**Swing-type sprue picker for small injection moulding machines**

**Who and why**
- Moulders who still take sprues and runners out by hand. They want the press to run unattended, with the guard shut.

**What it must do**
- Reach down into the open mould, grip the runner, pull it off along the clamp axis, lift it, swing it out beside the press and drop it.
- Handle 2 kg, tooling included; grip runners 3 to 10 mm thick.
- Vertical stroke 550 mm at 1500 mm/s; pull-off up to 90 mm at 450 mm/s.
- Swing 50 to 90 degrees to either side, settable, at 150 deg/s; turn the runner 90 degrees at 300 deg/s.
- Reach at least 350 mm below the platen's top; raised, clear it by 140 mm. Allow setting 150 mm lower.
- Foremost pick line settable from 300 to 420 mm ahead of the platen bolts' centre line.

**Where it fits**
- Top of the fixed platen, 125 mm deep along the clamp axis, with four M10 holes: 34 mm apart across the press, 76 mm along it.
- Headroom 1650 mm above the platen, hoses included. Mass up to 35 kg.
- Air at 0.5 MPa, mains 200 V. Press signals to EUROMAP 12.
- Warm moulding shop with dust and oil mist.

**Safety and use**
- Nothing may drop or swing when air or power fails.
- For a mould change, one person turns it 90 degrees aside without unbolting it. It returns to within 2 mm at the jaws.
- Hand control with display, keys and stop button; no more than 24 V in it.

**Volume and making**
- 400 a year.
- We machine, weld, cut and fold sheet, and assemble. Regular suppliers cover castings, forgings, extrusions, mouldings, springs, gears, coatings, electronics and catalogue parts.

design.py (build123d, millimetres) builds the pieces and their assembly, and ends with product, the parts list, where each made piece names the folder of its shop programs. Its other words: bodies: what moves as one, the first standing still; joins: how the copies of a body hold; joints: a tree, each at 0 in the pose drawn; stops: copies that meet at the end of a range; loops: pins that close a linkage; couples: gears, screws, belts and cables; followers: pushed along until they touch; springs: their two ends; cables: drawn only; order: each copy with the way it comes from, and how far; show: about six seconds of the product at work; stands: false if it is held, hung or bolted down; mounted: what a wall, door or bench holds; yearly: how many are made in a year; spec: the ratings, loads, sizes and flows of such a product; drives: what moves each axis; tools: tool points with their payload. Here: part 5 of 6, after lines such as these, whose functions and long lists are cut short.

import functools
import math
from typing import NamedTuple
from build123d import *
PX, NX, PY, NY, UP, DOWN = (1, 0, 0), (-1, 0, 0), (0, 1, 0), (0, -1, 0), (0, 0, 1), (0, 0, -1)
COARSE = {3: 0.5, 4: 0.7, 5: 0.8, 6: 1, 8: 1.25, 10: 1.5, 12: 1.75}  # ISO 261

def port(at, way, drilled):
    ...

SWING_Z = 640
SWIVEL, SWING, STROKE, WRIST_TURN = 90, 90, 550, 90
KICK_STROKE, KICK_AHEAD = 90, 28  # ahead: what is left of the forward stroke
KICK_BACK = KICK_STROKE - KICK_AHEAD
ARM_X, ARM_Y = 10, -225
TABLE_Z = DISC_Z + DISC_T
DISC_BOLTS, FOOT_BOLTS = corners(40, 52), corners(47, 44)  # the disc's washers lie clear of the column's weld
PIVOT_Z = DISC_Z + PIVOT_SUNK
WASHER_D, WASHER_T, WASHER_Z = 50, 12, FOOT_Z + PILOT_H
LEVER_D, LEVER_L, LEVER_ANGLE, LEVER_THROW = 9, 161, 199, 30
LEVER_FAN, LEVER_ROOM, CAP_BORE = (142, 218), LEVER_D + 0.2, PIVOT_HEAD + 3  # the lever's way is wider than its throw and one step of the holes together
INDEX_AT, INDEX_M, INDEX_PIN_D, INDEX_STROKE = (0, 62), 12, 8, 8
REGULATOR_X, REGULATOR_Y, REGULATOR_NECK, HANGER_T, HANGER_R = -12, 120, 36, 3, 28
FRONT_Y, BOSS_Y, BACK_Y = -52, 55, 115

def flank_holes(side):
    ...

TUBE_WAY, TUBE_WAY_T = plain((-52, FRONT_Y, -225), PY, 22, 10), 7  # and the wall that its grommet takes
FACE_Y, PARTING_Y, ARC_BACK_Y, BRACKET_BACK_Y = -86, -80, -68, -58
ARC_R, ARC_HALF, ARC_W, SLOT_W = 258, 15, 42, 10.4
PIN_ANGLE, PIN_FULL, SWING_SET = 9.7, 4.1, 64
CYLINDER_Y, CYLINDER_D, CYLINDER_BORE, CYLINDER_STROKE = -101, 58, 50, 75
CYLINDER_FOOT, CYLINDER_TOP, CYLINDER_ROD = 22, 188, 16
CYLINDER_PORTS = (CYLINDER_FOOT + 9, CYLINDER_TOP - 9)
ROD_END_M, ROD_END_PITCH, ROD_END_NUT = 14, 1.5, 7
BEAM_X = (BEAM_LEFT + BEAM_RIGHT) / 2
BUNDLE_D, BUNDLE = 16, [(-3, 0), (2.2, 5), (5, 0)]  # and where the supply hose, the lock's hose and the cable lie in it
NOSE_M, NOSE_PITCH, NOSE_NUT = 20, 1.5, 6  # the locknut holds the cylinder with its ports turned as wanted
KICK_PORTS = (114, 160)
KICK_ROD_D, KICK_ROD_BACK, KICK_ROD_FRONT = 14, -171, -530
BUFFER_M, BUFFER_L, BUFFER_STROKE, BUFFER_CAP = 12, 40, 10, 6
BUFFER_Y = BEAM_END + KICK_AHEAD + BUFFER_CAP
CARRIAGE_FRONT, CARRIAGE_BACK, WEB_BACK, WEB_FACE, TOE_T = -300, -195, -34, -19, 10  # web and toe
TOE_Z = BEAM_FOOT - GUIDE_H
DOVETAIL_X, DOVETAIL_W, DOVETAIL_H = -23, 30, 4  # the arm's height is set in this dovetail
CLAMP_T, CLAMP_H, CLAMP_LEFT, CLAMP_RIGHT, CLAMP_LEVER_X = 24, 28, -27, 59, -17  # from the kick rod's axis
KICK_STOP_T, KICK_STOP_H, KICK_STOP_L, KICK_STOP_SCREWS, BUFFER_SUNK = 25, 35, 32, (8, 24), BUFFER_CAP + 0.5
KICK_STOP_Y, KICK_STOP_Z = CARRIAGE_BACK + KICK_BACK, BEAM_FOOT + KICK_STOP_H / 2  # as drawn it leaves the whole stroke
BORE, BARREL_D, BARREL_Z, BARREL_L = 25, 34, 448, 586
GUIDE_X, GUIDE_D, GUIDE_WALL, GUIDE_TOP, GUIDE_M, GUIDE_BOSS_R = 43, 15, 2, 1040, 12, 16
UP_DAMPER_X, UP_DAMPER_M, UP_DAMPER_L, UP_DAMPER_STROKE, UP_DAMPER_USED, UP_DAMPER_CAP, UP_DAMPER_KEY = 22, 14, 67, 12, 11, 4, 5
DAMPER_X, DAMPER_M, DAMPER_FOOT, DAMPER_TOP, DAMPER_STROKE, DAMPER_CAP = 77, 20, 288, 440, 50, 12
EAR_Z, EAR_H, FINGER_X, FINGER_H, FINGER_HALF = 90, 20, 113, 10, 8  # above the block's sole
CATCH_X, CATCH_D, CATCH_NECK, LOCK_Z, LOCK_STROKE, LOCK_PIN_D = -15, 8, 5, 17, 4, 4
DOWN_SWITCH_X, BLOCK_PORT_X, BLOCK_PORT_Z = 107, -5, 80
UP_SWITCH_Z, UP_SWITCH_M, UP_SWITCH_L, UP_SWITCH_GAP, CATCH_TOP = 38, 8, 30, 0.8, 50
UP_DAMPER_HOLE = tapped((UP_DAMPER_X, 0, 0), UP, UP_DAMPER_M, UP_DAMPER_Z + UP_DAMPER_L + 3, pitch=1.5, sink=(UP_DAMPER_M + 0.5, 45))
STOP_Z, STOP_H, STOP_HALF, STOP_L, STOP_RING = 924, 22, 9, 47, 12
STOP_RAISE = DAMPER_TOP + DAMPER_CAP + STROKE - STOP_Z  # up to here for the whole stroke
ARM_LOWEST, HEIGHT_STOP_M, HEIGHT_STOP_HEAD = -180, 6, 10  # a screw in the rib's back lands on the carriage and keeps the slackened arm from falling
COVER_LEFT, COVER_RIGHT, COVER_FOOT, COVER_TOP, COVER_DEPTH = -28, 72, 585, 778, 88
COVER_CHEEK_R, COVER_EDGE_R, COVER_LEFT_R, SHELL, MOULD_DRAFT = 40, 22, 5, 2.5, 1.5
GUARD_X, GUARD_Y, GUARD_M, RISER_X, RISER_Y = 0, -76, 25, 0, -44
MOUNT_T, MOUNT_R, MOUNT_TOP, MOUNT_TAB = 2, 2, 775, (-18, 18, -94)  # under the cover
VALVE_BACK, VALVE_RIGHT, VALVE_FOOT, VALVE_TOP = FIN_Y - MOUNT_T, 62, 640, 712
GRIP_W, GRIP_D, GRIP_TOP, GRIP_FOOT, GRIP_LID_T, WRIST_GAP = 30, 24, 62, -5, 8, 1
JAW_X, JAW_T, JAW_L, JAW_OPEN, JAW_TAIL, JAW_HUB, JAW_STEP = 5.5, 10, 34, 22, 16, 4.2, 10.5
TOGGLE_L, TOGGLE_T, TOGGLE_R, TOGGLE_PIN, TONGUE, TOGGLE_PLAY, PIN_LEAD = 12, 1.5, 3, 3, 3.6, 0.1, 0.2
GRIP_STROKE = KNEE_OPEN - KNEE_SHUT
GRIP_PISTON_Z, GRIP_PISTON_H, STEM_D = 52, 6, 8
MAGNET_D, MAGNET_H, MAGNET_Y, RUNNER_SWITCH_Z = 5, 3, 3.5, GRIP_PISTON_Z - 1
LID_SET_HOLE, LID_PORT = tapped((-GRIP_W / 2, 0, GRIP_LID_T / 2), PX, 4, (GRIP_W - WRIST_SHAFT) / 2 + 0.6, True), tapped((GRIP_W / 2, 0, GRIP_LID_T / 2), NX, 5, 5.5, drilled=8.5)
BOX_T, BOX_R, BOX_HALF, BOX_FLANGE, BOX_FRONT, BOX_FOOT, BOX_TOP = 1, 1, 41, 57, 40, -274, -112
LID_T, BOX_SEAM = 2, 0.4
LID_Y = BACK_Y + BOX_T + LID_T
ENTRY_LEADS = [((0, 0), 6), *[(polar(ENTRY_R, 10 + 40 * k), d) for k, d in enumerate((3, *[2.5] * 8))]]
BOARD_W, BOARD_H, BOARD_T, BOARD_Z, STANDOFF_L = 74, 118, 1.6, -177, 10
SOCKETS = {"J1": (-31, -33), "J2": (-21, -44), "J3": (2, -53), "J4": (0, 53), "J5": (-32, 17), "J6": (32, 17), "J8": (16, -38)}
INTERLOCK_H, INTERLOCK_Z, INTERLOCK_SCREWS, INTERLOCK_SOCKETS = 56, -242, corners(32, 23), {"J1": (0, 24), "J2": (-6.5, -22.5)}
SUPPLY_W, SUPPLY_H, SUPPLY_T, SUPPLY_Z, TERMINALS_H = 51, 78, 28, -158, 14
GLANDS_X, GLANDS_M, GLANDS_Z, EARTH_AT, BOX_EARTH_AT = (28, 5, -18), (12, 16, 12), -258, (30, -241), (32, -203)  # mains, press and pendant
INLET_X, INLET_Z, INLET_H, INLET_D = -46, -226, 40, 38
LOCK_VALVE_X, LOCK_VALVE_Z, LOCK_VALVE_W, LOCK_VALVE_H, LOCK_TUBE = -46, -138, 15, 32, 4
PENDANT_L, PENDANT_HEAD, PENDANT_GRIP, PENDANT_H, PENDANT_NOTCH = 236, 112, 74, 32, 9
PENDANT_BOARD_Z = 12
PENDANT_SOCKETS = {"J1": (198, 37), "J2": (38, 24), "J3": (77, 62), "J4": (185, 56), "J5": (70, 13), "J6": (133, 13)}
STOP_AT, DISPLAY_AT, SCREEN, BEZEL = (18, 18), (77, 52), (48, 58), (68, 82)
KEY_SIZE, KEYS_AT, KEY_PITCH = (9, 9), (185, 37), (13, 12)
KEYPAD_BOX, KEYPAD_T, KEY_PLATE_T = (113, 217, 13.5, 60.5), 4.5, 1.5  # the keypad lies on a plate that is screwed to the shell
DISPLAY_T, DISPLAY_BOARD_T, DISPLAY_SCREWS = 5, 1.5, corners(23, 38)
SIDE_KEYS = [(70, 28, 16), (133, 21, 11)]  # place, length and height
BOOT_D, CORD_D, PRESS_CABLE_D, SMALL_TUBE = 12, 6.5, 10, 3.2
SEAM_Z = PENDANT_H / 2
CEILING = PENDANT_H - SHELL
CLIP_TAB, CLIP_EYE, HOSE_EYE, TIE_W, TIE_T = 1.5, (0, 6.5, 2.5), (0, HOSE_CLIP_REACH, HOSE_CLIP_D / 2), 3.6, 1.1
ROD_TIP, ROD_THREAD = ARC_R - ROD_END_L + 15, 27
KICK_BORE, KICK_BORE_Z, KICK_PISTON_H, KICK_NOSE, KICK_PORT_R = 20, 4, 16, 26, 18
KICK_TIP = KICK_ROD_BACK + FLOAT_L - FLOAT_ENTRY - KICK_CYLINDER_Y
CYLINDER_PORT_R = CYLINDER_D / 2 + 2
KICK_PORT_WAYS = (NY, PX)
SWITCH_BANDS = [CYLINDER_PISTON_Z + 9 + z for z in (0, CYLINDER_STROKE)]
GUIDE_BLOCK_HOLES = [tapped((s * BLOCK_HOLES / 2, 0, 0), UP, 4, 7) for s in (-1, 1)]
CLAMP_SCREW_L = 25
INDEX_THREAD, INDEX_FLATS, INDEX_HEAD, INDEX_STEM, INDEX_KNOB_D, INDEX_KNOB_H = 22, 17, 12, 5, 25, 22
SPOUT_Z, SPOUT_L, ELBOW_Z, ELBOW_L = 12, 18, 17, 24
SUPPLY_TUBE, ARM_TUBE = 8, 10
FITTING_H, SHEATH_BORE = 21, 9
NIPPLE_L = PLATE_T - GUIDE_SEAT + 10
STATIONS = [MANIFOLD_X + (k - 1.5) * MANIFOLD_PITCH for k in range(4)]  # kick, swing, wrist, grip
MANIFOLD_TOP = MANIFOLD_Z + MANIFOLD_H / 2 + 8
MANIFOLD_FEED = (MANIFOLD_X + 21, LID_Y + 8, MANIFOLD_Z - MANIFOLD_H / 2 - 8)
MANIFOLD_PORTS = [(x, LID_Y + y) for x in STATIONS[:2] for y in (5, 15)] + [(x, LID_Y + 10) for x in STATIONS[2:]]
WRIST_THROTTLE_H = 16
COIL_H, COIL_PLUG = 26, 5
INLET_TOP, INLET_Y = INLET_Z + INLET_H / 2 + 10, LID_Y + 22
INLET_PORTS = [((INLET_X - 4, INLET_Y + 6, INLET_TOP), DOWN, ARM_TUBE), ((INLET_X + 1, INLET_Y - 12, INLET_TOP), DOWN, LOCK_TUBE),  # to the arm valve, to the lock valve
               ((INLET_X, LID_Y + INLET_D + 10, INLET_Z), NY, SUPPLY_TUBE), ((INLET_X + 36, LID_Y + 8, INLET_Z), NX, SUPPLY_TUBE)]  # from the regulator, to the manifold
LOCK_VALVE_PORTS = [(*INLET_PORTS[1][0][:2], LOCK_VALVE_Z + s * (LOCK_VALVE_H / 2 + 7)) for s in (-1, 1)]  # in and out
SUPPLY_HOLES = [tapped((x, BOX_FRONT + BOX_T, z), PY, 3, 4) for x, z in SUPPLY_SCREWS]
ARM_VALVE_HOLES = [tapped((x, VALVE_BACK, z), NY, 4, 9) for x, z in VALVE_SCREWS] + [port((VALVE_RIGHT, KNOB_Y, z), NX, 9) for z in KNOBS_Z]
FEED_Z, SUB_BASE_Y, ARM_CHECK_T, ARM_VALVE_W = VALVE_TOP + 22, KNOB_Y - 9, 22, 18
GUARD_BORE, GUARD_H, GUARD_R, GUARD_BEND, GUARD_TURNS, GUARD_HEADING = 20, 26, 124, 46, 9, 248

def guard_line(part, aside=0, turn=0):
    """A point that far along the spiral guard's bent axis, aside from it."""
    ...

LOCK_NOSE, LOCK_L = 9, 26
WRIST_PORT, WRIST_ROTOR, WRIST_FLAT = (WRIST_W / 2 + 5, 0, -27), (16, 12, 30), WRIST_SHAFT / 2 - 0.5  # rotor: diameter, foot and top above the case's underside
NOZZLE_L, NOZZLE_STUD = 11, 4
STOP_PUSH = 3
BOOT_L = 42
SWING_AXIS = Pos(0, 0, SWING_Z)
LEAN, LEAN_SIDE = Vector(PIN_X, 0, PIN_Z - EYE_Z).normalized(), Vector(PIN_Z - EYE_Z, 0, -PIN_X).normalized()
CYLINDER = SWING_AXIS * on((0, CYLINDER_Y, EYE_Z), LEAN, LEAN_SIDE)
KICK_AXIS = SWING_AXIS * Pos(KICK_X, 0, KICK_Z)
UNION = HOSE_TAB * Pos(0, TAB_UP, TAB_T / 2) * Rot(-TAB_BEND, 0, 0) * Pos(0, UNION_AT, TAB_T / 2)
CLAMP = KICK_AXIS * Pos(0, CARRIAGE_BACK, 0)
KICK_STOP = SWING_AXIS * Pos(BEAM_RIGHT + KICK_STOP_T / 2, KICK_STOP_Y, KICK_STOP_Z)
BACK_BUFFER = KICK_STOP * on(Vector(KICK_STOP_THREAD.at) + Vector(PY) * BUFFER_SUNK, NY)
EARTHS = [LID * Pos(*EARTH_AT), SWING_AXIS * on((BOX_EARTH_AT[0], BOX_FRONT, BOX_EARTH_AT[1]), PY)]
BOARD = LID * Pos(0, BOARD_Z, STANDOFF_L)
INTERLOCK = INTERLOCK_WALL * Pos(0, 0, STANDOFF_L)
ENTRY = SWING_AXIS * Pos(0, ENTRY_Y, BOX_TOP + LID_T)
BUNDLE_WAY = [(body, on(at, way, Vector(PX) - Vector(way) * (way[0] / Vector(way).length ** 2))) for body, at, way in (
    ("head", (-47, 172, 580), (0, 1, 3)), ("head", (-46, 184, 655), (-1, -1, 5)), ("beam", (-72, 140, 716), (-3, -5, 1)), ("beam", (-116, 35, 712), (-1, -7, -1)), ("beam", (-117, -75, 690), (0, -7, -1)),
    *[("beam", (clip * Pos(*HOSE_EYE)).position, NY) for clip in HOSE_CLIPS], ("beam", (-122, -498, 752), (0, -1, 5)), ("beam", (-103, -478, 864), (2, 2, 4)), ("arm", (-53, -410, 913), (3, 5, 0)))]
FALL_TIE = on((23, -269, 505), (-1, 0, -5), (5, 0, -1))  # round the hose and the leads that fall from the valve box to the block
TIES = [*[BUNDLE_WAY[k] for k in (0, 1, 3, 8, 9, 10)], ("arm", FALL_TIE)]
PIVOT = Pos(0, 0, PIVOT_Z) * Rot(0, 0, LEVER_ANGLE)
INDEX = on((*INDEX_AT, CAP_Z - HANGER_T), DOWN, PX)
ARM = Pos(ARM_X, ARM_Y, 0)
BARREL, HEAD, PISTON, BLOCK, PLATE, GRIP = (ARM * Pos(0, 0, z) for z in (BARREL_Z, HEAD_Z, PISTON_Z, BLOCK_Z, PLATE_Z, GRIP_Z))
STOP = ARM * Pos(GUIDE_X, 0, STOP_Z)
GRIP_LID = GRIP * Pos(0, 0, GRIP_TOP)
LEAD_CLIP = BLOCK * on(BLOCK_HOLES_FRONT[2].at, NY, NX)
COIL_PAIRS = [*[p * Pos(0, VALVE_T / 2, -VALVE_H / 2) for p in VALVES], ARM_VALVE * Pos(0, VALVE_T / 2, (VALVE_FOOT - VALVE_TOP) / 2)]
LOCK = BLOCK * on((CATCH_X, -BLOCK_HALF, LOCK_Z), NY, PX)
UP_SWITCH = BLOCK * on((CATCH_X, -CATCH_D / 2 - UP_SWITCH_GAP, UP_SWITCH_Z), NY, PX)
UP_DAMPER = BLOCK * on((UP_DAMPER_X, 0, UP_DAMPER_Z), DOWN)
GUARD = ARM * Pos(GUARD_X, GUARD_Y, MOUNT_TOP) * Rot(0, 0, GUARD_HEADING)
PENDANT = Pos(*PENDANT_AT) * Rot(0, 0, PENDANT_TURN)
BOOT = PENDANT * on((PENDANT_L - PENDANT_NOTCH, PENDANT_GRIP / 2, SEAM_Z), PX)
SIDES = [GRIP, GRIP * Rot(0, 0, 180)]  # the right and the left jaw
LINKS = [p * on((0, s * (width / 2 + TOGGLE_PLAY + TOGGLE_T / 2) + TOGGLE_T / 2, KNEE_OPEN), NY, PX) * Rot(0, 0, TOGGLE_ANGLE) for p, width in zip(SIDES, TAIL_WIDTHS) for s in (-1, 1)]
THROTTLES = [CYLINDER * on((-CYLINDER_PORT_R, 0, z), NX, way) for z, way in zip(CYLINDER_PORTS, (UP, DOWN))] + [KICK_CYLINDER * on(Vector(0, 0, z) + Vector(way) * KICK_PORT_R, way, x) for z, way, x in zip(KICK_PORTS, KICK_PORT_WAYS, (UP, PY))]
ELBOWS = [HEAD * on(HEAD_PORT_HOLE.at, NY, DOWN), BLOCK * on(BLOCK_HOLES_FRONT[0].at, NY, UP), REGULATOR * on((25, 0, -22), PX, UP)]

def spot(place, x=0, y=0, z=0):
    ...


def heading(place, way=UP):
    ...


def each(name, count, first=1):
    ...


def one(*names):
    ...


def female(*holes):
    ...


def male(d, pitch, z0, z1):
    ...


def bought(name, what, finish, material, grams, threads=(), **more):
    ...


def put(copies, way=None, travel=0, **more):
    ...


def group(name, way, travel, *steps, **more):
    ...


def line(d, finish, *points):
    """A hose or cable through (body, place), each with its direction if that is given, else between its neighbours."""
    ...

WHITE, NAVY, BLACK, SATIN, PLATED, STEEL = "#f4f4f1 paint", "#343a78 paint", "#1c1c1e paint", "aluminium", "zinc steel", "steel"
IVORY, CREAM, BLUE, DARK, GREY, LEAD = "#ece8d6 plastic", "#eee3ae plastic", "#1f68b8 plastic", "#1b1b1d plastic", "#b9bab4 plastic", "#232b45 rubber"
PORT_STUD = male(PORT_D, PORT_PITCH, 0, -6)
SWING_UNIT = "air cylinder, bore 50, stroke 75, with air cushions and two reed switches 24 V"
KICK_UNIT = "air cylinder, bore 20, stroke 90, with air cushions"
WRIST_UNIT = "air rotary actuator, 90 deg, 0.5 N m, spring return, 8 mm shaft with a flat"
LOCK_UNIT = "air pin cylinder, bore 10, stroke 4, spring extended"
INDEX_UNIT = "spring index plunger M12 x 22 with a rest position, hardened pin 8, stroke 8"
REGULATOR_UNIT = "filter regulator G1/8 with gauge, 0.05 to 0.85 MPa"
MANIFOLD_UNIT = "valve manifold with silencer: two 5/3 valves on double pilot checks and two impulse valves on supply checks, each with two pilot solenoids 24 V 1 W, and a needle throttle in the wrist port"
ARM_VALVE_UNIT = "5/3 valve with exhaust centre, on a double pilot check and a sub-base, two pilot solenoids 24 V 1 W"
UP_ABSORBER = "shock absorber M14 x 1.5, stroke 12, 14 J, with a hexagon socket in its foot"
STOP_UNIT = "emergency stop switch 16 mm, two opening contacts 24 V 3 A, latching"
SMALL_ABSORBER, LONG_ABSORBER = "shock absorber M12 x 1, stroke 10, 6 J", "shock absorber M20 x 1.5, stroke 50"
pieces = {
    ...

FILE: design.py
    **bought("Piston screw seal", "bonded seal 6.7 x 11 x 1, steel with an NBR lip", PLATED, "steel", 0.4), **bought("Piston bumper", "urethane bumper ring 13.5 x 24 x 2", "#c9a44a rubber", "TPU", 0.7),
    **bought("Body grommet", "grommet 22 x 18 for a wall of 7", "black rubber", "rubber", 3),
    **bought("Entry plate", "membrane cable entry plate for a 32 hole, ten leads, IP65", "#8e9092 rubber", "TPE", 8), **bought("Cord boot", "strain relief boot, moulded on its 6.5 mm cord", "black rubber", "rubber", 5),
    **bought("Swing cylinder", SWING_UNIT, SATIN, "aluminium", 620, female(*[port((-CYLINDER_PORT_R, 0, z), PX, 8) for z in CYLINDER_PORTS])),
    **bought("Swing rod", SWING_UNIT, "chrome", "steel", 400, male(ROD_END_M, ROD_END_PITCH, ROD_TIP, ROD_TIP - ROD_THREAD)), **bought("Swing switch", SWING_UNIT, "#8e9092 plastic", "PBT-GF30", 12),
    **bought("Kick cylinder", KICK_UNIT, "stainless steel", "stainless steel 304", 260,
             male(NOSE_M, NOSE_PITCH, 0, -KICK_NOSE) + female(*[port(tuple(Vector(0, 0, z) + Vector(w) * KICK_PORT_R), tuple(-Vector(w)), 8) for z, w in zip(KICK_PORTS, KICK_PORT_WAYS)])),
    **bought("Kick piston", KICK_UNIT, "chrome", "steel", 75, male(8, COARSE[8], KICK_TIP, KICK_TIP + 14)),
    **bought("Lock cylinder", LOCK_UNIT, SATIN, "aluminium", 14, male(8, 1, 0, -LOCK_NOSE)), **bought("Lock pin", LOCK_UNIT, "blackened steel", "steel", 8),
    **bought("Wrist actuator", WRIST_UNIT, "#3b3633 aluminium", "aluminium", 85), **bought("Wrist table", WRIST_UNIT, "blackened steel", "steel", 25),
    **bought("Kick rail", "profile rail, size 15, 12.5 high, 500 long", STEEL, "steel", 600), **bought("Guide block", "sealed ball guide block, size 15, short", "#55585a steel", "steel", 110, female(*GUIDE_BLOCK_HOLES)),
    **bought("Kick absorber", SMALL_ABSORBER, "nickel", "steel", 28, male(BUFFER_M, 1, 0, -BUFFER_L)), **bought("Kick plunger", SMALL_ABSORBER, "blackened steel", "steel", 6),
    **bought("Arm absorber", LONG_ABSORBER, "nickel", "steel", 250, male(DAMPER_M, 1.5, 0, DAMPER_FOOT - DAMPER_TOP)), **bought("Arm plunger", LONG_ABSORBER, "blackened steel", "steel", 25),
    **bought("Up absorber", UP_ABSORBER, "nickel", "steel", 55, male(UP_DAMPER_M, UP_DAMPER_HOLE.pitch, 0, -UP_DAMPER_L)), **bought("Up plunger", UP_ABSORBER, "blackened steel", "steel", 8),
    **bought("Index plunger", INDEX_UNIT, PLATED, "steel", 30, male(INDEX_M, COARSE[INDEX_M], 0, -INDEX_THREAD)), **bought("Index pin", INDEX_UNIT, "blackened steel", "steel", 20),
    **bought("Clamp lever", "ratchet clamp lever M6 x 25", "chrome", "zinc", 45, male(6, COARSE[6], 0, -CLAMP_SCREW_L)),
    **bought("Speed controller", "meter-out speed controller G1/8, 6 mm tube", "#a9a68f plastic", "brass", 18, PORT_STUD), **bought("Arm throttle", "exhaust throttle G1/8 with knob", "nickel", "brass", 22, PORT_STUD),
    **bought("Elbow", "push-in elbow G1/8, 10 mm tube", "#eeece4 plastic", "PBT-GF30", 14, PORT_STUD), **bought("Supply elbow", "push-in elbow G1/8, 8 mm tube", "#eeece4 plastic", "PBT-GF30", 12, PORT_STUD),
    **bought("Gripper fitting", "push-in fitting M5, 3.2 mm tube", "nickel", "brass", 2, male(LID_PORT.d, LID_PORT.pitch, 0, -NOZZLE_STUD)), **bought("Silencer", "silencer G1/8", CREAM, "HDPE", 10, PORT_STUD),
    **bought("Hose fitting", "straight fitting M12 x 1 for a 10 mm sheath", "nickel", "brass", 18, male(GUIDE_M, 1, 0, -10)),
    **bought("Guide rod nipple", "hollow screw M12 x 1 x 20, class 8.8", PLATED, "steel", 14, male(GUIDE_M, 1, 0, -NIPPLE_L)),
    **bought("Filter regulator", REGULATOR_UNIT, "#c4c3b4 paint", "aluminium", 380, male(REGULATOR_NECK, 1.5, 0, 10) + female(port((25, 0, -22), NX, 8))),
    **bought("Regulator knob", REGULATOR_UNIT, "#38393c plastic", "acetal (POM)", 25), **bought("Pressure gauge", REGULATOR_UNIT, "chrome", "steel", 60),
    **bought("Valve manifold", MANIFOLD_UNIT, GREY, "aluminium", 168), **bought("Valve coil", MANIFOLD_UNIT, DARK, "PBT-GF30", 15),
    **bought("Axis valve", MANIFOLD_UNIT, GREY, "aluminium", 45), **bought("Pilot check", MANIFOLD_UNIT, SATIN, "aluminium", 25),
    **bought("Impulse valve", MANIFOLD_UNIT, GREY, "aluminium", 40), **bought("Supply check", MANIFOLD_UNIT, SATIN, "aluminium", 20),
    **bought("Inlet valve", "3/2 solenoid soft-start and dump valve 24 V 1 W with distributor", "#8d918c paint", "aluminium", 190, female(port((INLET_X, INLET_Y, INLET_Z - INLET_H / 2), UP, 8))),
    **bought("Lock valve", "3/2 solenoid valve, normally closed, 24 V 1 W, for 4 mm tube", GREY, "PBT-GF30", 40),
    **bought("Arm valve base", ARM_VALVE_UNIT, GREY, "aluminium", 230, female(*ARM_VALVE_HOLES)), **bought("Arm pilot check", ARM_VALVE_UNIT, SATIN, "aluminium", 90),
    **bought("Arm valve", ARM_VALVE_UNIT, GREY, "aluminium", 60), **bought("Arm coil", ARM_VALVE_UNIT, DARK, "PBT-GF30", 15),
    **bought("Spiral guard", "cable gland M25 with spiral bend guard", DARK, "PA6", 30, male(GUARD_M, 1.5, 0, -9)),
    **bought("Power supply", "enclosed power supply, 200 V in, 24 V 1.1 A out, with mains fuse and covered terminals", SATIN, "aluminium", 200, female(*SUPPLY_HOLES)),
    **bought("Arm up switch", "flush proximity switch M8 x 1 x 30, range 2 mm, 24 V, two-wire", "nickel", "brass", 10, male(UP_SWITCH_M, 1, 0, UP_SWITCH_L - 3)),
    **bought("Runner switch", "magnetic cylinder switch with a slotted lug, 24 V, two-wire", DARK, "PBT-GF30", 3),
    **bought("Arm down switch", "flat proximity switch, end sensing, range 4 mm, 24 V, two-wire", DARK, "PBT-GF30", 6),
    **bought("Display", "graphic LCD module 128 x 64, 5 V, serial", "#2b302e plastic", "glass", 35), **bought("Keypad", "membrane keypad, 31 keys, with a 12-way flat tail of 1 mm pitch", "#7d86b4 plastic", "PET", 16),
    **bought("Enable key", "sealed side key 28 x 16 with membrane contact", "#3d5588 rubber", "silicone", 4), **bought("Side key", "sealed side key 21 x 11 with membrane contact", "#3d5588 rubber", "silicone", 2),
    **bought("Corner pad", "self-adhesive bumper strip, 1.5 thick", "#3d5588 rubber", "rubber", 1),
    **bought("Stop switch", STOP_UNIT, "#e6c76a plastic", "PA6", 14, male(16, 1, 0, -24)), **bought("Stop button", STOP_UNIT, "#d8222c plastic", "PA6", 6),
}

manifold = one("Valve manifold") + each("Pilot check", 2) + each("Supply check", 2) + each("Axis valve", 2) + each("Impulse valve", 2) + each("Valve coil", 8)
arm_valve = one("Arm valve base", "Arm pilot check", "Arm valve") + each("Arm coil", 2)
link_names = ["right link", "right twin link", "left link", "left twin link"]


def ties_on(body):
    return [f"Cable tie-{k}" for k, tie in enumerate(TIES, 1) if tie[0] == body]


bodies = {
    "pedestal": one("Base plate", "Column", "Column cap", "Swivel disc"),
    "lock": one("Pivot screw", "Lock lever"), "lock washer": one("Pivot washer"), "index pin": one("Index pin"),
    "head": one("Turntable", "Body", "Right panel", "Left panel", "Outer spacer", "Circlip", "Cylinder pivot", "Eye washer", "Control box", "Power supply", "Entry plate", "Body grommet", "Valve panel", "Control board",
                "Interlock board", "Press gland", "Press gland nut", "Inlet valve", "Lock valve", "Silencer") + each("Foot screw", 4) + each("Panel screw", 8) + each("Swing bearing outer", 2) + each("Supply screw", 2)
    + each("Box screw", 4) + each("Standoff", 8) + each("Clinch nut", 6) + each("Cable gland", 2) + each("Gland nut", 2) + each("Board screw", 8) + each("Valve screw", 6) + each("Earth stud", 2) + each("Earth nut", 2)
    + manifold + ties_on("head"),
    "swing barrel": one("Swing cylinder") + each("Swing switch", 2) + each("Speed controller", 2),
    "swing rod": one("Swing rod", "Rod end", "Rod end nut") + each("Pin bearing outer", 2),
    "beam": one("Swing shaft", "Inner spacer", "Shaft nut", "Key", "Swing bracket", "Pinch screw", "Beam", "Kick rail", "End cap", "Hose bracket", "Hose fitting",
                "Fitting nut", "Kick cylinder", "Kick cylinder nut") + each("Swing bearing inner", 2) + each("Beam screw", 4) + each("Rail screw", 8) + each("End cap screw", 3) + each("Speed controller", 4, 3)
    + each("Hose clip", 3) + each("Hose clip screw", 3) + ties_on("beam"),
    "angle pin": one("Angle pin", "Pin bush", "Angle washer", "Angle nut") + each("Pin bearing inner", 2),
    "kick rod": one("Kick piston", "Kick rod nut", "Floating joint", "Kick rod", "Absorber holder", "Kick absorber nut", "Kick absorber"),
    "kick stop": one("Kick stop", "Slot nut") + each("Kick stop screw", 2) + ["Kick absorber-2", "Kick absorber nut-2"],
    "carriage": one("Carriage", "Rod clamp", "Clamp lever", "Gib") + each("Guide block", 2) + each("Carriage screw", 4) + each("Rod clamp screw", 2) + each("Gib screw", 3),
    "arm": one("Barrel", "Height stop screw", "Head seal", "Head set screw", "Cylinder head", "Arm block", "Barrel seal", "Rod seal", "Rod bush", "Lock cylinder", "Arm up switch", "Up switch nut", "Riser grommet",
               "Backing ring", "Snap ring", "Up absorber", "Absorber set screw",
               "Arm down switch", "Switch screw", "Lead clip", "Clip screw", "Arm absorber", "Arm absorber nut", "Valve bracket", "Cover post", "Spiral guard", "Guard nut", "Valve cover", "Cover screw")
    + each("Block screw", 2) + each("Guide bush", 2) + each("Elbow", 2) + each("Bracket screw", 2) + each("Arm valve screw", 3) + each("Arm throttle", 2) + arm_valve + ties_on("arm"),
    "kick plunger": one("Kick plunger"), "stop plunger": ["Kick plunger-2"], "arm plunger": one("Arm plunger"), "up plunger": one("Up plunger"), "lock pin": one("Lock pin"),
    "slide": one("Piston", "Guide ring", "Piston bumper", "Piston screw seal", "Piston screw", "Piston rod", "Rod screw", "Guide rod", "Gripper plate", "Catch pin", "Guide rod nipple", "Wrist actuator")
    + each("Piston seal", 2) + each("Wrist screw", 4) + ["Hose fitting-2"],
    "stroke stop": one("Stroke stop") + each("Stop screw", 2),
    "gripper": one("Gripper body", "Wrist table", "Gripper lid", "Lid set screw", "Gripper fitting", "Gripper seal", "Grip spring", "Knee plug", "Runner switch", "Runner switch screw")
    + each("Gripper screw", 4) + each("Jaw pivot", 2),
    "grip piston": one("Grip piston", "Knee pin", "Grip magnet", "Grip piston seal"),
    "right jaw": ["Jaw-1", "Tail pin-1"], "left jaw": ["Counter jaw-1", "Tail pin-2"], **{name: [copy] for name, copy in zip(link_names, each("Toggle link", 4))},
    "stop button": one("Stop button"),
}


def joint(name, kind, on_body, moves, at, axis, limits=None, **more):
    return {"name": name, "type": kind, "on": on_body, "moves": moves, "at": list(at), "axis": list(axis), **({"range": limits} if limits else {}), **more}


STOP_HIGHEST, STOP_LOWEST = GUIDE_TOP - STOP_Z - STOP_H, DAMPER_TOP + DAMPER_CAP - STOP_Z
CARRIAGE_FOREMOST, CARRIAGE_HINDMOST = KICK_ROD_FRONT - CARRIAGE_FRONT, KICK_ROD_BACK - CARRIAGE_BACK - CLAMP_T
KICK_STOP_FOREMOST, KICK_STOP_HINDMOST = CARRIAGE_FOREMOST - KICK_BACK, FACE_Y - KICK_STOP_Y - BUFFER_SUNK - BUFFER_L
ARM_HIGHEST, LEVER_OPEN = SWING_Z + TOE_Z - TOE_T - BARREL_Z, LEVER_FAN[0] - LEVER_ANGLE
joints = [
    joint("swivel lock", "hinge", "pedestal", "lock", (0, 0, PIVOT_Z), UP, [LEVER_OPEN, 0]),
    joint("washer lift", "slide", "pedestal", "lock washer", (0, 0, WASHER_Z), UP),
    joint("swivel index", "slide", "pedestal", "index pin", spot(INDEX), DOWN, [0, INDEX_STROKE], holds_by=one("Index pin", "Index plunger")),
    joint("swivel", "hinge", "pedestal", "head", (0, 0, TABLE_Z), UP, [0, SWIVEL], after={"swivel lock": -LEVER_THROW, "swivel index": INDEX_STROKE}, holds_by=one("Pivot washer", "Turntable")),
    # With the pin in the other half of the slot the arm swings as far to the other side; the range is that of one side
    joint("swing", "hinge", "head", "beam", (0, 0, SWING_Z), PY, [0, SWING], after={"angle setting": PIN_ANGLE - PIN_FULL}),
    joint("angle setting", "hinge", "beam", "angle pin", spot(CYLINDER), PY, [PIN_ANGLE - ARC_HALF, PIN_ANGLE + ARC_HALF], holds_by=one("Pin bush", "Swing bracket")),
    joint("cylinder pivot", "hinge", "head", "swing barrel", spot(CYLINDER), PY),
    joint("swing stroke", "slide", "swing barrel", "swing rod", spot(CYLINDER, z=CYLINDER_TOP), LEAN, [0, CYLINDER_STROKE]),
    joint("kick", "slide", "beam", "kick rod", spot(SWING_AXIS, BEAM_X, ARM_Y, TOE_Z), PY, [-KICK_AHEAD, KICK_BACK]),
    # The carriage runs on the beam's rail and is only pushed by the kick rod
    joint("kick setting", "slide", "kick rod", "carriage", spot(CLAMP), PY, [CARRIAGE_FOREMOST, CARRIAGE_HINDMOST], holds_by=one("Rod clamp", "Kick rod")),
    joint("kick stop setting", "slide", "beam", "kick stop", spot(KICK_STOP), PY, [KICK_STOP_FOREMOST, KICK_STOP_HINDMOST], after={"kick setting": CARRIAGE_FOREMOST}, holds_by=one("Kick stop", "Beam")),
    joint("arm height", "slide", "carriage", "arm", spot(SWING_AXIS, DOVETAIL_X, ARM_Y), UP, [ARM_LOWEST, ARM_HIGHEST], holds_by=one("Gib", "Barrel")),
    joint("kick buffer", "slide", "kick rod", "kick plunger", spot(KICK_AXIS, y=BUFFER_Y), PY, [0, BUFFER_STROKE]),
    joint("stop buffer", "slide", "kick stop", "stop plunger", spot(BACK_BUFFER), PY, [0, BUFFER_STROKE]),
    joint("drop lock", "slide", "arm", "lock pin", spot(LOCK), NY, [0, LOCK_STROKE]),
    joint("vertical", "slide", "arm", "slide", spot(BLOCK), DOWN, [0, STROKE], after={"drop lock": LOCK_STROKE, "stroke setting": STOP_RAISE}),
    joint("stroke setting", "slide", "slide", "stroke stop", spot(STOP), UP, [STOP_LOWEST, STOP_HIGHEST], holds_by=one("Stroke stop", "Guide rod")),
    joint("arm buffer", "slide", "arm", "arm plunger", spot(ARM, DAMPER_X, 0, DAMPER_TOP), DOWN, [0, DAMPER_STROKE]),
    joint("up buffer", "slide", "arm", "up plunger", spot(UP_DAMPER), UP, [-UP_DAMPER_USED, UP_DAMPER_STROKE - UP_DAMPER_USED]),
    joint("wrist", "hinge", "slide", "gripper", spot(GRIP, z=GRIP_TOP), UP, [0, WRIST_TURN]),
    joint("grip", "slide", "gripper", "grip piston", spot(GRIP, z=GRIP_PISTON_Z), DOWN, [0, round(GRIP_STROKE, 2)]),
    *[joint(f"{side} jaw", "hinge", "gripper", f"{side} jaw", spot(place, JAW_X), PY, limits) for side, place, limits in zip(("right", "left"), SIDES, ([0, JAW_OPEN], [-JAW_OPEN, 0]))],
    *[joint(name, "hinge", "grip piston", name, spot(place, z=TOGGLE_T / 2), PY) for name, place in zip(link_names, LINKS)],
    joint("emergency stop", "slide", "pedestal", "stop button", spot(PENDANT, *STOP_AT, PENDANT_H), DOWN, [0, STOP_PUSH], holds_by=one("Stop button", "Stop switch")),
]

# Screws and threaded parts without a locknut go in with medium threadlocker, the threads of air fittings with sealant.
order = [
    put("Base plate-1"), put("Column-1", UP, 20), put("Column cap-1", UP, 20),
    *group("swivel", UP, 25, put("Swivel disc-1"), put("Swivel stop pin-1", UP, 20), put(each("Washer pin", 2), UP, 15), put("Turntable-1", UP, 25), put("Pivot washer-1", UP, 10), put("Pivot screw-1", DOWN, 40),
           put("Lock lever-1", heading(PIVOT, PX), 90)),
    put("Regulator bracket-1", PY, 60), put(each("Regulator screw", 2), DOWN, 30), put(each("Disc washer", 2), DOWN, 10), put(each("Disc screw", 2), DOWN, 30), put(one("Index plunger", "Index pin"), DOWN, 40),
    *group("bearing housing", UP, 30, put("Body-1"), put(one("Swing bearing outer", "Swing bearing inner"), PY, 220), put("Outer spacer-1", PY, 200), put("Inner spacer-1", PY, 200),
           put(["Swing bearing outer-2", "Swing bearing inner-2"], PY, 120), put("Circlip-1", PY, 100), put("Swing shaft-1", NY, 150), put("Shaft nut-1", PY, 100), put("Key-1", DOWN, 10), put("Body grommet-1", NY, 15)),
    *[put(f"Foot screw-{k}", path=[[0, 0, 25], [x, 0, 0]]) for k, (x, y) in enumerate(FOOT_BOLTS, 1)],
    *group("beam", NY, 45, put("Swing bracket-1"), put("Beam-1", NY, 20), put(each("Beam screw", 4), PY, 50), put("Kick rail-1", DOWN, 20), put(each("Rail screw", 8), DOWN, 30), put("Angle pin-1", PY, 70),
           put("Pin bush-1", NY, 50), put("Hose bracket-1", PY, 20), put("Hose fitting-1", heading(UNION), 20), put("Fitting nut-1", heading(UNION, DOWN), 12),
           *group("kick cylinder", PY, 140, put(one("Kick cylinder", "Kick piston")), put("Kick cylinder nut-1", NY, 135)), put("Speed controller-3", UP, 15), put("Speed controller-4", PX, 15)),
    put("Pinch screw-1", PX, 50),
    *group("swing drive", NY, 45, put(one("Swing cylinder", "Swing rod") + each("Swing switch", 2)), put(each("Speed controller", 2), heading(CYLINDER, NX), 15), put("Rod end nut-1", LEAN, 30), put("Rod end-1", LEAN, 25),
           put(one("Pin bearing outer", "Pin bearing inner"), NY, 30), put(["Pin bearing outer-2", "Pin bearing inner-2"], NY, 20)),
    put("Eye washer-1", DOWN, 35), put("Cylinder pivot-1", NY, 65), put("Angle washer-1", NY, 20), put("Angle nut-1", NY, 20),
    put("Guide block-2", NY, 430), put("Guide block-1", NY, 380), put("Kick rod nut-1", NY, 25), put("Floating joint-1", NY, 15), put("Slot nut-1", NY, 530),
    *group("kick stop", None, 0, put("Kick stop-1"), put(["Kick absorber-2", "Kick plunger-2"], PY, 55), put("Kick absorber nut-2", PY, 20), path=[[0, -10, 0], [15, 0, 0]]),
    put(each("Kick stop screw", 2), PX, 25),
    *group("carriage", NY, 470, put("Carriage-1"), put("Rod clamp-1", PY, 10), put(each("Rod clamp screw", 2), PY, 40)),
    put(each("Carriage screw", 4), DOWN, 25), put("Kick rod-1", NY, 150), put("Clamp lever-1", UP, 35), put("Absorber holder-1", NY, 20),
    *group("kick absorber", NY, 35, put(one("Kick absorber", "Kick plunger")), put("Kick absorber nut-1", PY, 40)),
    put("End cap-1", NY, 20), put(each("End cap screw", 3), NY, 45), put(each("Hose clip", 3), NX, 15), put(each("Hose clip screw", 3), NX, 15),
    *group("arm", None, 0,
           put("Arm block-1"), put("Rod bush-1", DOWN, 45), put("Rod seal-1", DOWN, 20), put("Backing ring-1", DOWN, 15), put("Snap ring-1", DOWN, 15), put("Guide bush-1", DOWN, 25), put("Guide bush-2", UP, 25),
           put(one("Up absorber", "Up plunger"), DOWN, 75), put("Absorber set screw-1", PY, 20), put("Piston rod-1", DOWN, 660),
           *group("piston", UP, 10, put("Piston-1"), put("Guide ring-1", DOWN, 25), put("Piston seal-1", DOWN, 12), put("Piston seal-2", UP, 40), put("Piston bumper-1", UP, 30)),
           put("Piston screw seal-1", UP, 10), put("Piston screw-1", UP, 70),
           *group("barrel", UP, 630, put("Barrel-1"), put("Barrel seal-1", DOWN, 10), put("Height stop screw-1", NX, 15)), put(each("Block screw", 2), DOWN, 140),
           *group("cylinder head", UP, 40, put("Cylinder head-1"), put("Head seal-1", DOWN, 10)), put("Head set screw-1", NY, 15), put("Elbow-1", NY, 15), put("Elbow-2", NY, 15), put("Guide rod-1", UP, 140),
           *group("plate", DOWN, 55, put("Gripper plate-1"), put("Catch pin-1", UP, 15)),
           put("Rod screw-1", DOWN, 30), put("Guide rod nipple-1", DOWN, 30), put("Arm up switch-1", NY, 20), put("Up switch nut-1", NY, 20), put(one("Lock cylinder", "Lock pin"), NY, 25),
           put(one("Wrist actuator", "Wrist table"), DOWN, 10), put(each("Wrist screw", 4), DOWN, 75),
           *group("gripper", DOWN, 15, put("Gripper body-1"), put("Grip spring-1", UP, 35), *group("grip piston", UP, 45, put("Grip piston-1"), put("Grip piston seal-1", UP, 10), put("Grip magnet-1", UP, 10)),
                  *group("gripper lid", UP, 10, put("Gripper lid-1"), put("Gripper seal-1", DOWN, 10), put("Gripper fitting-1", PX, 10)), put(each("Gripper screw", 4), UP, 20),
                  *[step for k, jaw, ways, x in ((1, "Jaw-1", (NY, PY), 2), (2, "Counter jaw-1", (PY, NY), -2)) for step in group(
                      f"jaw {k}", None, 0, put(jaw), put(f"Tail pin-{k}", ways[0], 12), *[put(f"Toggle link-{n}", way, 8) for n, way in enumerate(ways, 2 * k - 1)], path=[[x, 0, 0], [0, 0, -40]])],
                  put(each("Jaw pivot", 2), NY, 30), put("Knee pin-1", NY, 20), put("Knee plug-1", NY, 12), put("Runner switch-1", PY, 10), put("Runner switch screw-1", PY, 12)),
           put("Lid set screw-1", NX, 15), put("Lead clip-1", NY, 10), put("Clip screw-1", NY, 12),
           put(one("Arm absorber", "Arm plunger"), UP, 165), put("Arm absorber nut-1", DOWN, 135), put("Arm down switch-1", UP, 10), put("Switch screw-1", UP, 20),
           put("Stroke stop-1", UP, 125), put(each("Stop screw", 2), NY, 22), put("Hose fitting-2", UP, 15), path=[[0, 6, 0], [120, 0, 0]]),
    put("Gib-1", PY, 30), put(each("Gib screw", 3), PX, 22),
    *group("valve box", NY, 20, put("Valve bracket-1"), put(arm_valve, NY, 90), put("Cover post-1", NY, 20), put(each("Arm valve screw", 3), PY, 15), put("Riser grommet-1", UP, 10), put("Spiral guard-1", UP, 15), put("Guard nut-1", path=[[0, 0, -12], [0, -50, 0]])),
    put(each("Bracket screw", 2), NY, 90), put(each("Arm throttle", 2), PX, 25), put("Valve cover-1", NY, 100), put("Cover screw-1", NY, 20),
    *group("control box", PY, 90, put("Control box-1"), put(each("Standoff", 8, 5), NY, 15), put("Earth stud-2", NY, 15), put("Earth nut-2", PY, 15), put("Interlock board-1", PY, 80), put(each("Board screw", 8, 5), PY, 12),
           put("Power supply-1", PY, 80), put(each("Supply screw", 2), NY, 12)),
    *group("valve panel", PY, 95, put("Valve panel-1"), put(each("Standoff", 4), PY, 15), put(each("Clinch nut", 6), NY, 10), put("Earth stud-1", PY, 15), put("Earth nut-1", NY, 15), put("Press gland-1", PY, 15),
           put("Press gland nut-1", NY, 15), put(each("Cable gland", 2), PY, 15), put(each("Gland nut", 2), NY, 15), put("Control board-1", NY, 10), put(each("Board screw", 4), NY, 12), put("Entry plate-1", UP, 10)),
    put(each("Box screw", 4), PY, 16), put("Inlet valve-1", PY, 20), put("Lock valve-1", PY, 20), put(each("Valve screw", 6, 3), PY, 50), put("Silencer-1", DOWN, 12),
    put(manifold, PY, 20), put(each("Valve screw", 2), PY, 50),
    put("Right panel-1", PX, 20), put("Left panel-1", NX, 20), *[put(f"Panel screw-{k}", -Vector(h.way), 12) for k, h in enumerate(flank_holes(1) + flank_holes(-1), 1)],
    put(one("Filter regulator", "Regulator knob", "Pressure gauge"), DOWN, 60), put("Regulator nut-1", UP, 53), put("Supply elbow-1", PX, 15), put(each("Cable tie", len(TIES)), NX, 20),
    *group("pendant", UP, 20, put("Pendant bottom-1"), put("Pendant board-1", UP, 15), put("Cord boot-1", UP, 20), put(one("Enable key", "Side key"), UP, 20),
           *group("pendant face", UP, 30, put("Pendant top-1"), put("Display-1", DOWN, 30), put(each("Display screw", 4), DOWN, 20), put("Keypad-1", DOWN, 30), put("Keypad plate-1", DOWN, 30),
                  put(each("Keypad screw", 6), DOWN, 20), put("Display window-1", UP, 10), put("Display bezel-1", UP, 10), put(one("Stop switch", "Stop button"), UP, 30), put("Stop switch nut-1", DOWN, 30)),
           put(each("Pendant screw", 6), DOWN, 35), put("Corner pad-1", heading(PENDANT, (-0.8, -0.6, 0)), 10)),
]


def run(body, *points):
    """Points on one body, each a place, or a place and a direction."""
    return [(body, *p) if len(p) == 2 else (body, p) for p in points]


def beside(points, by):
    return [(p[0], tuple(Vector(p[1]) + Vector(by)), *p[2:]) for p in points]


def mouth(place, length, height, way=-1):
    """The mouth of an angled fitting, and the way into it (-1) or out of it (1)."""
    return spot(place, length, 0, height), heading(place, (way, 0, 0))


def socket(name):
    return spot(BOARD, *SOCKETS[name], BOARD_T + 9)


def pendant_socket(name, dy=0):
    return spot(PENDANT, PENDANT_SOCKETS[name][0], PENDANT_SOCKETS[name][1] + dy, PENDANT_BOARD_Z + BOARD_T + 2)


def high(at):
    return at[0], at[1], at[2] + SWING_Z


def through_entry(k):
    return run("head", *[(spot(ENTRY, *ENTRY_LEADS[k][0], z), UP) for z in (-LID_T - 3, 6)])


def in_bundle(k):
    return [(body, spot(place, *BUNDLE[k]), heading(place)) for body, place in BUNDLE_WAY]


def in_fall_tie(x, y):
    return spot(FALL_TIE, x, y), heading(FALL_TIE)


def interlock_socket(name, high):
    return spot(INTERLOCK, *INTERLOCK_SOCKETS[name], BOARD_T + high)


def through_gland(k):
    return run("head", *[((GLANDS_X[k], LID_Y + y, SWING_Z + GLANDS_Z), PY) for y in (-10, 24)])


def in_guard(aside, turn):
    """Down the spiral guard's bore, beside its axis."""
    marks = [(spot(GUARD, *guard_line(t, aside, turn)), heading(GUARD, (-math.sin(math.radians(GUARD_BEND * t)), 0, -math.cos(math.radians(GUARD_BEND * t))))) for t in (1, 0.5, 0)]
    return run("arm", *marks, (spot(GUARD, *guard_line(0, aside, turn)[:2], -12), DOWN))


def from_manifold(k, above=0):
    return run("head", (high((*MANIFOLD_PORTS[k], MANIFOLD_TOP + above)), UP))


supply_terminals = [((x, BOX_FRONT + BOX_T + 14, SWING_Z + SUPPLY_Z - SUPPLY_H / 2 - TERMINALS_H / 2), NY) for x in (16, 8, 0, -8, -16)]
earth_lug = spot(EARTHS[0], z=8)

valve_socket, coil_sockets = spot(ARM, 23, GUARD_Y, VALVE_TOP), [spot(p, z=-COIL_H - COIL_PLUG) for p in COIL_PAIRS]
runner_fork = spot(GRIP, 0, GRIP_D / 2 + 2.7, RUNNER_SWITCH_Z + 15)  # where the runner switch's two cores leave their jacket
sheath = [(-1.7, 1), (1.7, 1), (0, -1.6)]  # the wrist's tube, the gripper's tube and the runner switch's lead, side by side

# Rails: 200 V mains, 0.2 A, by the cord through gland 1 to the power supply's fuse, its earth core on the stud; 24 V, 1.1 A from the power supply to J1 of the
#   control board; 5 V, 0.1 A from a regulator on each board; air at 0.5 MPa from the filter regulator through the inlet valve.
# The valves' 24 V passes in series the pendant's stop button, the press's emergency stop and the press's guard; the board reads the chain after each.
# Coils, 24 V 42 mA each, each on a transistor of the control board: two each for kick, swing, wrist and grip and one each for the inlet valve and the lock valve
#   by a lead a valve from J4; the arm valve's two by the arm cable from J5.
# Without power the inlet valve dumps the supply. The three 5/3 valves centre, and their pilot checks shut both chambers, so arm, swing and kick stay where they are.
#   Wrist and grip stay as they were, behind their supply checks. The drop lock's spring catches the raised arm for longer stands.
#   On a restart the inlet valve fills slowly, and the axes start against the air that was shut in. The lock stays in until its own valve is switched:
#   the controller first lifts the arm at full pressure, and then unlocks.
# Switches, two-wire, on the board's input dividers: swing in, swing out and runner by a lead each from J6; arm up and arm down by the arm cable from J5.
# Stop button: by the pendant cord from J2, at 24 V only. Its first contact lies in the valves' chain and feeds K5, its second feeds K6.
#   Display and keys hang on the pendant board, which talks RS-485 over the same cord.
# Press, with the signals of EUROMAP 12, by the grey cable of 300 V cores, bought with its 32-pole plug fitted. In, by the press's dry contacts at our 24 V, to J3: emergency stop, guard, mould open, automatic.
#   Out, dry contacts for 250 V on the interlock board, whose coils hang on J8: the 6 A stop loop (K5, a fuse and K6 in series), leave to eject (K3), cycle start (K4),
#   and mould area free by two guided contacts in series, both read back: K1 of the controller, and K2, whose coil only the arm up or the swing out switch feeds.
cables = [
    # air to the valves
    line(SUPPLY_TUBE, DARK, *run("pedestal", mouth(ELBOWS[2], ELBOW_L, ELBOW_Z, 1), (40, 185, 275)), *run("head", (22, 262, 305), (-42, 225, 400), (high(INLET_PORTS[2][0]), NY))),
    line(SUPPLY_TUBE, CREAM, *run("head", (high(INLET_PORTS[3][0]), PX), (high(MANIFOLD_FEED), UP))),
    line(ARM_TUBE, CREAM, *run("head", (high(INLET_PORTS[0][0]), UP)), *in_bundle(0), *in_guard(3.5, math.pi), *run("arm", (spot(ARM, GUARD_X, GUARD_Y, FEED_Z), DOWN))),
    line(LOCK_TUBE, CREAM, *run("head", (high(INLET_PORTS[1][0]), UP), (high(LOCK_VALVE_PORTS[0]), UP))),
    line(LOCK_TUBE, CREAM, *run("head", (high(LOCK_VALVE_PORTS[1]), UP)), *in_bundle(1), *in_guard(6, 1),
         *run("arm", (32, -316, 734), ((53, -305, 700), DOWN), (50, -296, 636), (34, -266, 616), ((22, -256, 584), DOWN), in_fall_tie(4.6, -2.4), (28, -268, 440), ((32, -262, 372), DOWN), (spot(LOCK, 12, 0, 14), NX))),
    # air to the cylinders
    line(ARM_TUBE, CREAM, *run("arm", (spot(ARM, RISER_X, RISER_Y, VALVE_TOP + 10), UP), (spot(ARM, RISER_X, RISER_Y, MOUNT_TOP + 10), UP), mouth(ELBOWS[0], ELBOW_L, ELBOW_Z))),
    line(ARM_TUBE, CREAM, *run("arm", (spot(ARM, RISER_X, RISER_Y, VALVE_FOOT - 10), DOWN), (spot(ARM, RISER_X, RISER_Y, COVER_FOOT), DOWN), in_fall_tie(0, 3), mouth(ELBOWS[1], ELBOW_L, ELBOW_Z))),
    line(6, CREAM, *from_manifold(0), *run("head", (-30, 165, 600), (-38, 186, 680)), *run("beam", (-66, 140, 768), mouth(THROTTLES[2], SPOUT_L, SPOUT_Z))),
    line(6, CREAM, *from_manifold(1), *run("head", (-24, 175, 590), (-32, 180, 660)), *run("beam", (-44, 138, 700), mouth(THROTTLES[3], SPOUT_L, SPOUT_Z))),
    *[line(6, CREAM, *from_manifold(2 + k), *run("head", ((-12, 96, 560 + 10 * k), NY), (-34 - 7 * k, 14, 530), ((TUBE_WAY.at[0] + 4 - 8 * k, FRONT_Y + 12, SWING_Z + TUBE_WAY.at[2] + 3), NY),
                                                 ((TUBE_WAY.at[0] + 4 - 8 * k, FRONT_Y - 4, SWING_Z + TUBE_WAY.at[2] + 3), NY)), *run("swing barrel", mouth(THROTTLES[k], SPOUT_L, SPOUT_Z))) for k in (0, 1)],
    *[line(d, finish, *start, *beside(run("head", (-20, 170, 600), (-30, 182, 680)) + run("beam", (-70, 130, 712), (-116, 10, 735), (-116, -80, 762), (-98, -106, 778)), (0, 0, 4.5 * k)), *run("beam", (spot(UNION, *sheath[k], -10), heading(UNION))))
      for k, (d, finish, start) in enumerate(((SMALL_TUBE, CREAM, from_manifold(4, WRIST_THROTTLE_H)), (SMALL_TUBE, CREAM, from_manifold(5)), (3, LEAD, run("head", socket("J6")) + through_entry(1))))],
    line(10, BLUE, *run("beam", (spot(UNION, z=FITTING_H), heading(UNION)), (-86, 85, 976), (-36, 125, 1180)), *run("slide", (38, -55, 1329), (61, -190, 1218), (spot(ARM, GUIDE_X, 0, GUIDE_TOP + FITTING_H), DOWN))),
    *[line(d, finish, *run("slide", (spot(ARM, GUIDE_X + x, y, GUIDE_TOP + 6), DOWN), (spot(PLATE, GUIDE_X + x, y, -8), DOWN)), *end) for (x, y), (d, finish, end) in zip(sheath, (
        (SMALL_TUBE, DARK, run("slide", (spot(PLATE, *WRIST_PORT), NX))),
        (SMALL_TUBE, DARK, run("slide", (66, -214, 278)) + run("gripper", (56, -222, 257), (spot(GRIP_LID, GRIP_W / 2 + NOZZLE_L, 0, GRIP_LID_T / 2), NX))),
        (3, LEAD, run("slide", (48, -198, 282)) + run("gripper", (16, -194, 277), (runner_fork, DOWN)))))],
    *[line(1.2, finish, *run("gripper", (runner_fork, DOWN), (spot(GRIP, x, GRIP_D / 2 + 2.7, RUNNER_SWITCH_Z + 10), DOWN))) for x, finish in ((-0.8, "brown rubber"), (0.8, "blue rubber"))],
    # valve coils and switches; the arm cable's cores part in the arm valve's plug
    line(6, LEAD, *run("head", socket("J5")), *through_entry(0), *run("head", ((-18, 122, 562), (-1, 2, 0))), *in_bundle(2), *in_guard(6, -0.7), *run("arm", (valve_socket, DOWN))),
    line(3, LEAD, *run("arm", (spot(ARM, 23, GUARD_Y, VALVE_TOP - 32), DOWN), ((31, -298, 640), DOWN), (27, -280, 608), ((19, -263, 580), DOWN), in_fall_tie(-4.5, -2.5), (-10, -264, 440), ((-8, -278, 384), DOWN), (spot(UP_SWITCH, z=UP_SWITCH_L), PY))),
    line(3, LEAD, *run("arm", (spot(ARM, 29, GUARD_Y, VALVE_TOP - 32), DOWN), ((36, -298, 640), DOWN), (29, -276, 608), ((19, -259, 580), DOWN), in_fall_tie(0, -4.5), (28, -252, 442),
                        *[(spot(LEAD_CLIP, x, *CLIP_EYE[1:]), PX) for x in (6, -6)], (94, -254, 436), (spot(BLOCK, DOWN_SWITCH_X - 12, -6, EAR_Z + EAR_H + 4), PY))),
    line(2.5, LEAD, *run("arm", (spot(ARM, 17, GUARD_Y, VALVE_TOP - 32), DOWN), ((28, -322, 612), DOWN), ((19, -322, 598), NX), (coil_sockets[4], UP))),
    *[line(2.5, LEAD, *run("head", socket("J4")), *through_entry(5 - k), *run("head", (x + 6, 125, 552), (x, 176, 522), ((x, 183, 420), DOWN), ((x, 172, 404), NY), (coil_sockets[k], UP))) for k, x in enumerate(STATIONS)],
    line(2.5, LEAD, *run("head", socket("J4")), *through_entry(6), *run("head", (-36, 104, 548), (-64, 128, 524), (high((LOCK_VALVE_X - LOCK_VALVE_W / 2, LID_Y + 10, LOCK_VALVE_Z)), PX))),
    line(2.5, LEAD, *run("head", socket("J4")), *through_entry(7), *run("head", (-36, 100, 553), (-70, 136, 510), (high((INLET_X - 14, INLET_Y, INLET_Z + 8)), PX))),
    *[line(2.5, LEAD, *run("head", socket("J6")), *through_entry(8 + k), *run("head", ((-8, 52, 546 + 3 * k), NY), (-40, 8, 515), ((TUBE_WAY.at[0] + 2 - 4 * k, FRONT_Y + 10, SWING_Z + TUBE_WAY.at[2] - 5), NY),
                                                                                                  ((TUBE_WAY.at[0] + 2 - 4 * k, FRONT_Y - 4, SWING_Z + TUBE_WAY.at[2] - 5), NY), (-78, -100, 410 + 10 * k)),
           *run("swing barrel", spot(CYLINDER * Pos(0, 0, z) * Rot(0, 0, 45), -CYLINDER_D / 2 - 6.5, 0, 6))) for k, z in enumerate(SWITCH_BANDS)],
    # mains: cord, live, neutral and earth, the earths of supply and box, and the 24 V pair
    line(CORD_D, DARK, *through_gland(0), *run("head", (4, 215, 335)), *run("pedestal", (-80, 320, 150), (-190, 380, 4), (-260, 390, 4))),
    *[line(2, finish, *run("head", ((GLANDS_X[0], LID_Y - 10, SWING_Z + GLANDS_Z), NY), end)) for finish, end in (("brown rubber", supply_terminals[0]), ("blue rubber", supply_terminals[1]), ("green rubber", earth_lug))],
    line(2, "green rubber", *run("head", earth_lug, (10, 82, 424), supply_terminals[2])),
    line(2, "green rubber", *run("head", earth_lug, (34, 80, 420), spot(EARTHS[1], z=8))),
    *[line(2, finish, *run("head", (spot(BOARD, SOCKETS["J1"][0] + x, SOCKETS["J1"][1], BOARD_T + 9), NY), end)) for x, finish, end in ((1.25, "black rubber", supply_terminals[3]), (-1.25, "red rubber", supply_terminals[4]))],
    # to the press, and to the pendant
    line(PRESS_CABLE_D, GREY, *through_gland(1), *run("head", (-14, 212, 325)), *run("pedestal", (-80, 290, 130), (-190, 315, 5), (-301, 245, 5), (-368, 121, 5))),
    *[line(d, GREY, *run("head", ((GLANDS_X[1], LID_Y - 10, SWING_Z + GLANDS_Z), NY), end)) for d, end in ((4, (socket("J3"), PY)), (6, (interlock_socket("J2", 12), NY)))],
    line(4.5, LEAD, *run("head", (socket("J8"), NY), (interlock_socket("J1", 9), NY))),
    line(CORD_D, "black rubber", *run("head", socket("J2")), *through_gland(2), *run("head", (-34, 208, 320)),
         *run("pedestal", (-100, 250, 120), (-160, 150, 4), (-150, -60, 4), (-50, -170, 4), (40, -190, 4), (52, -228, 6), (spot(BOOT, z=BOOT_L), heading(BOOT, DOWN)), (spot(BOOT, z=-8), heading(BOOT, DOWN)), pendant_socket("J1"))),
    *[line(1.5, "red rubber", *run("pedestal", spot(PENDANT, STOP_AT[0] + 8, STOP_AT[1] + y, 14), pendant_socket("J2", y))) for y in (-3, -1, 1, 3)],
    # flat leads of the display, the keypad and the side keys
    line(0.5, GREY, *run("pedestal", (spot(PENDANT, *KEYS_AT, CEILING - KEYPAD_T), DOWN), (spot(PENDANT, *KEYS_AT, CEILING - KEYPAD_T - 3), DOWN), (pendant_socket("J4", -4), heading(PENDANT, PY)))),
    *[line(0.5, GREY, *run("pedestal", spot(PENDANT, *start), pendant_socket(name))) for name, start in
      zip(("J3", "J5", "J6"), ((*DISPLAY_AT, CEILING - DISPLAY_T - DISPLAY_BOARD_T), *[(key[0], SHELL + 1.5, SEAM_Z + 3) for key in SIDE_KEYS]))],
]

product = {
    "name": "Swing-type sprue picker, 550 mm stroke",
    "yearly": 400,
    "pieces": pieces,
    "bodies": bodies,
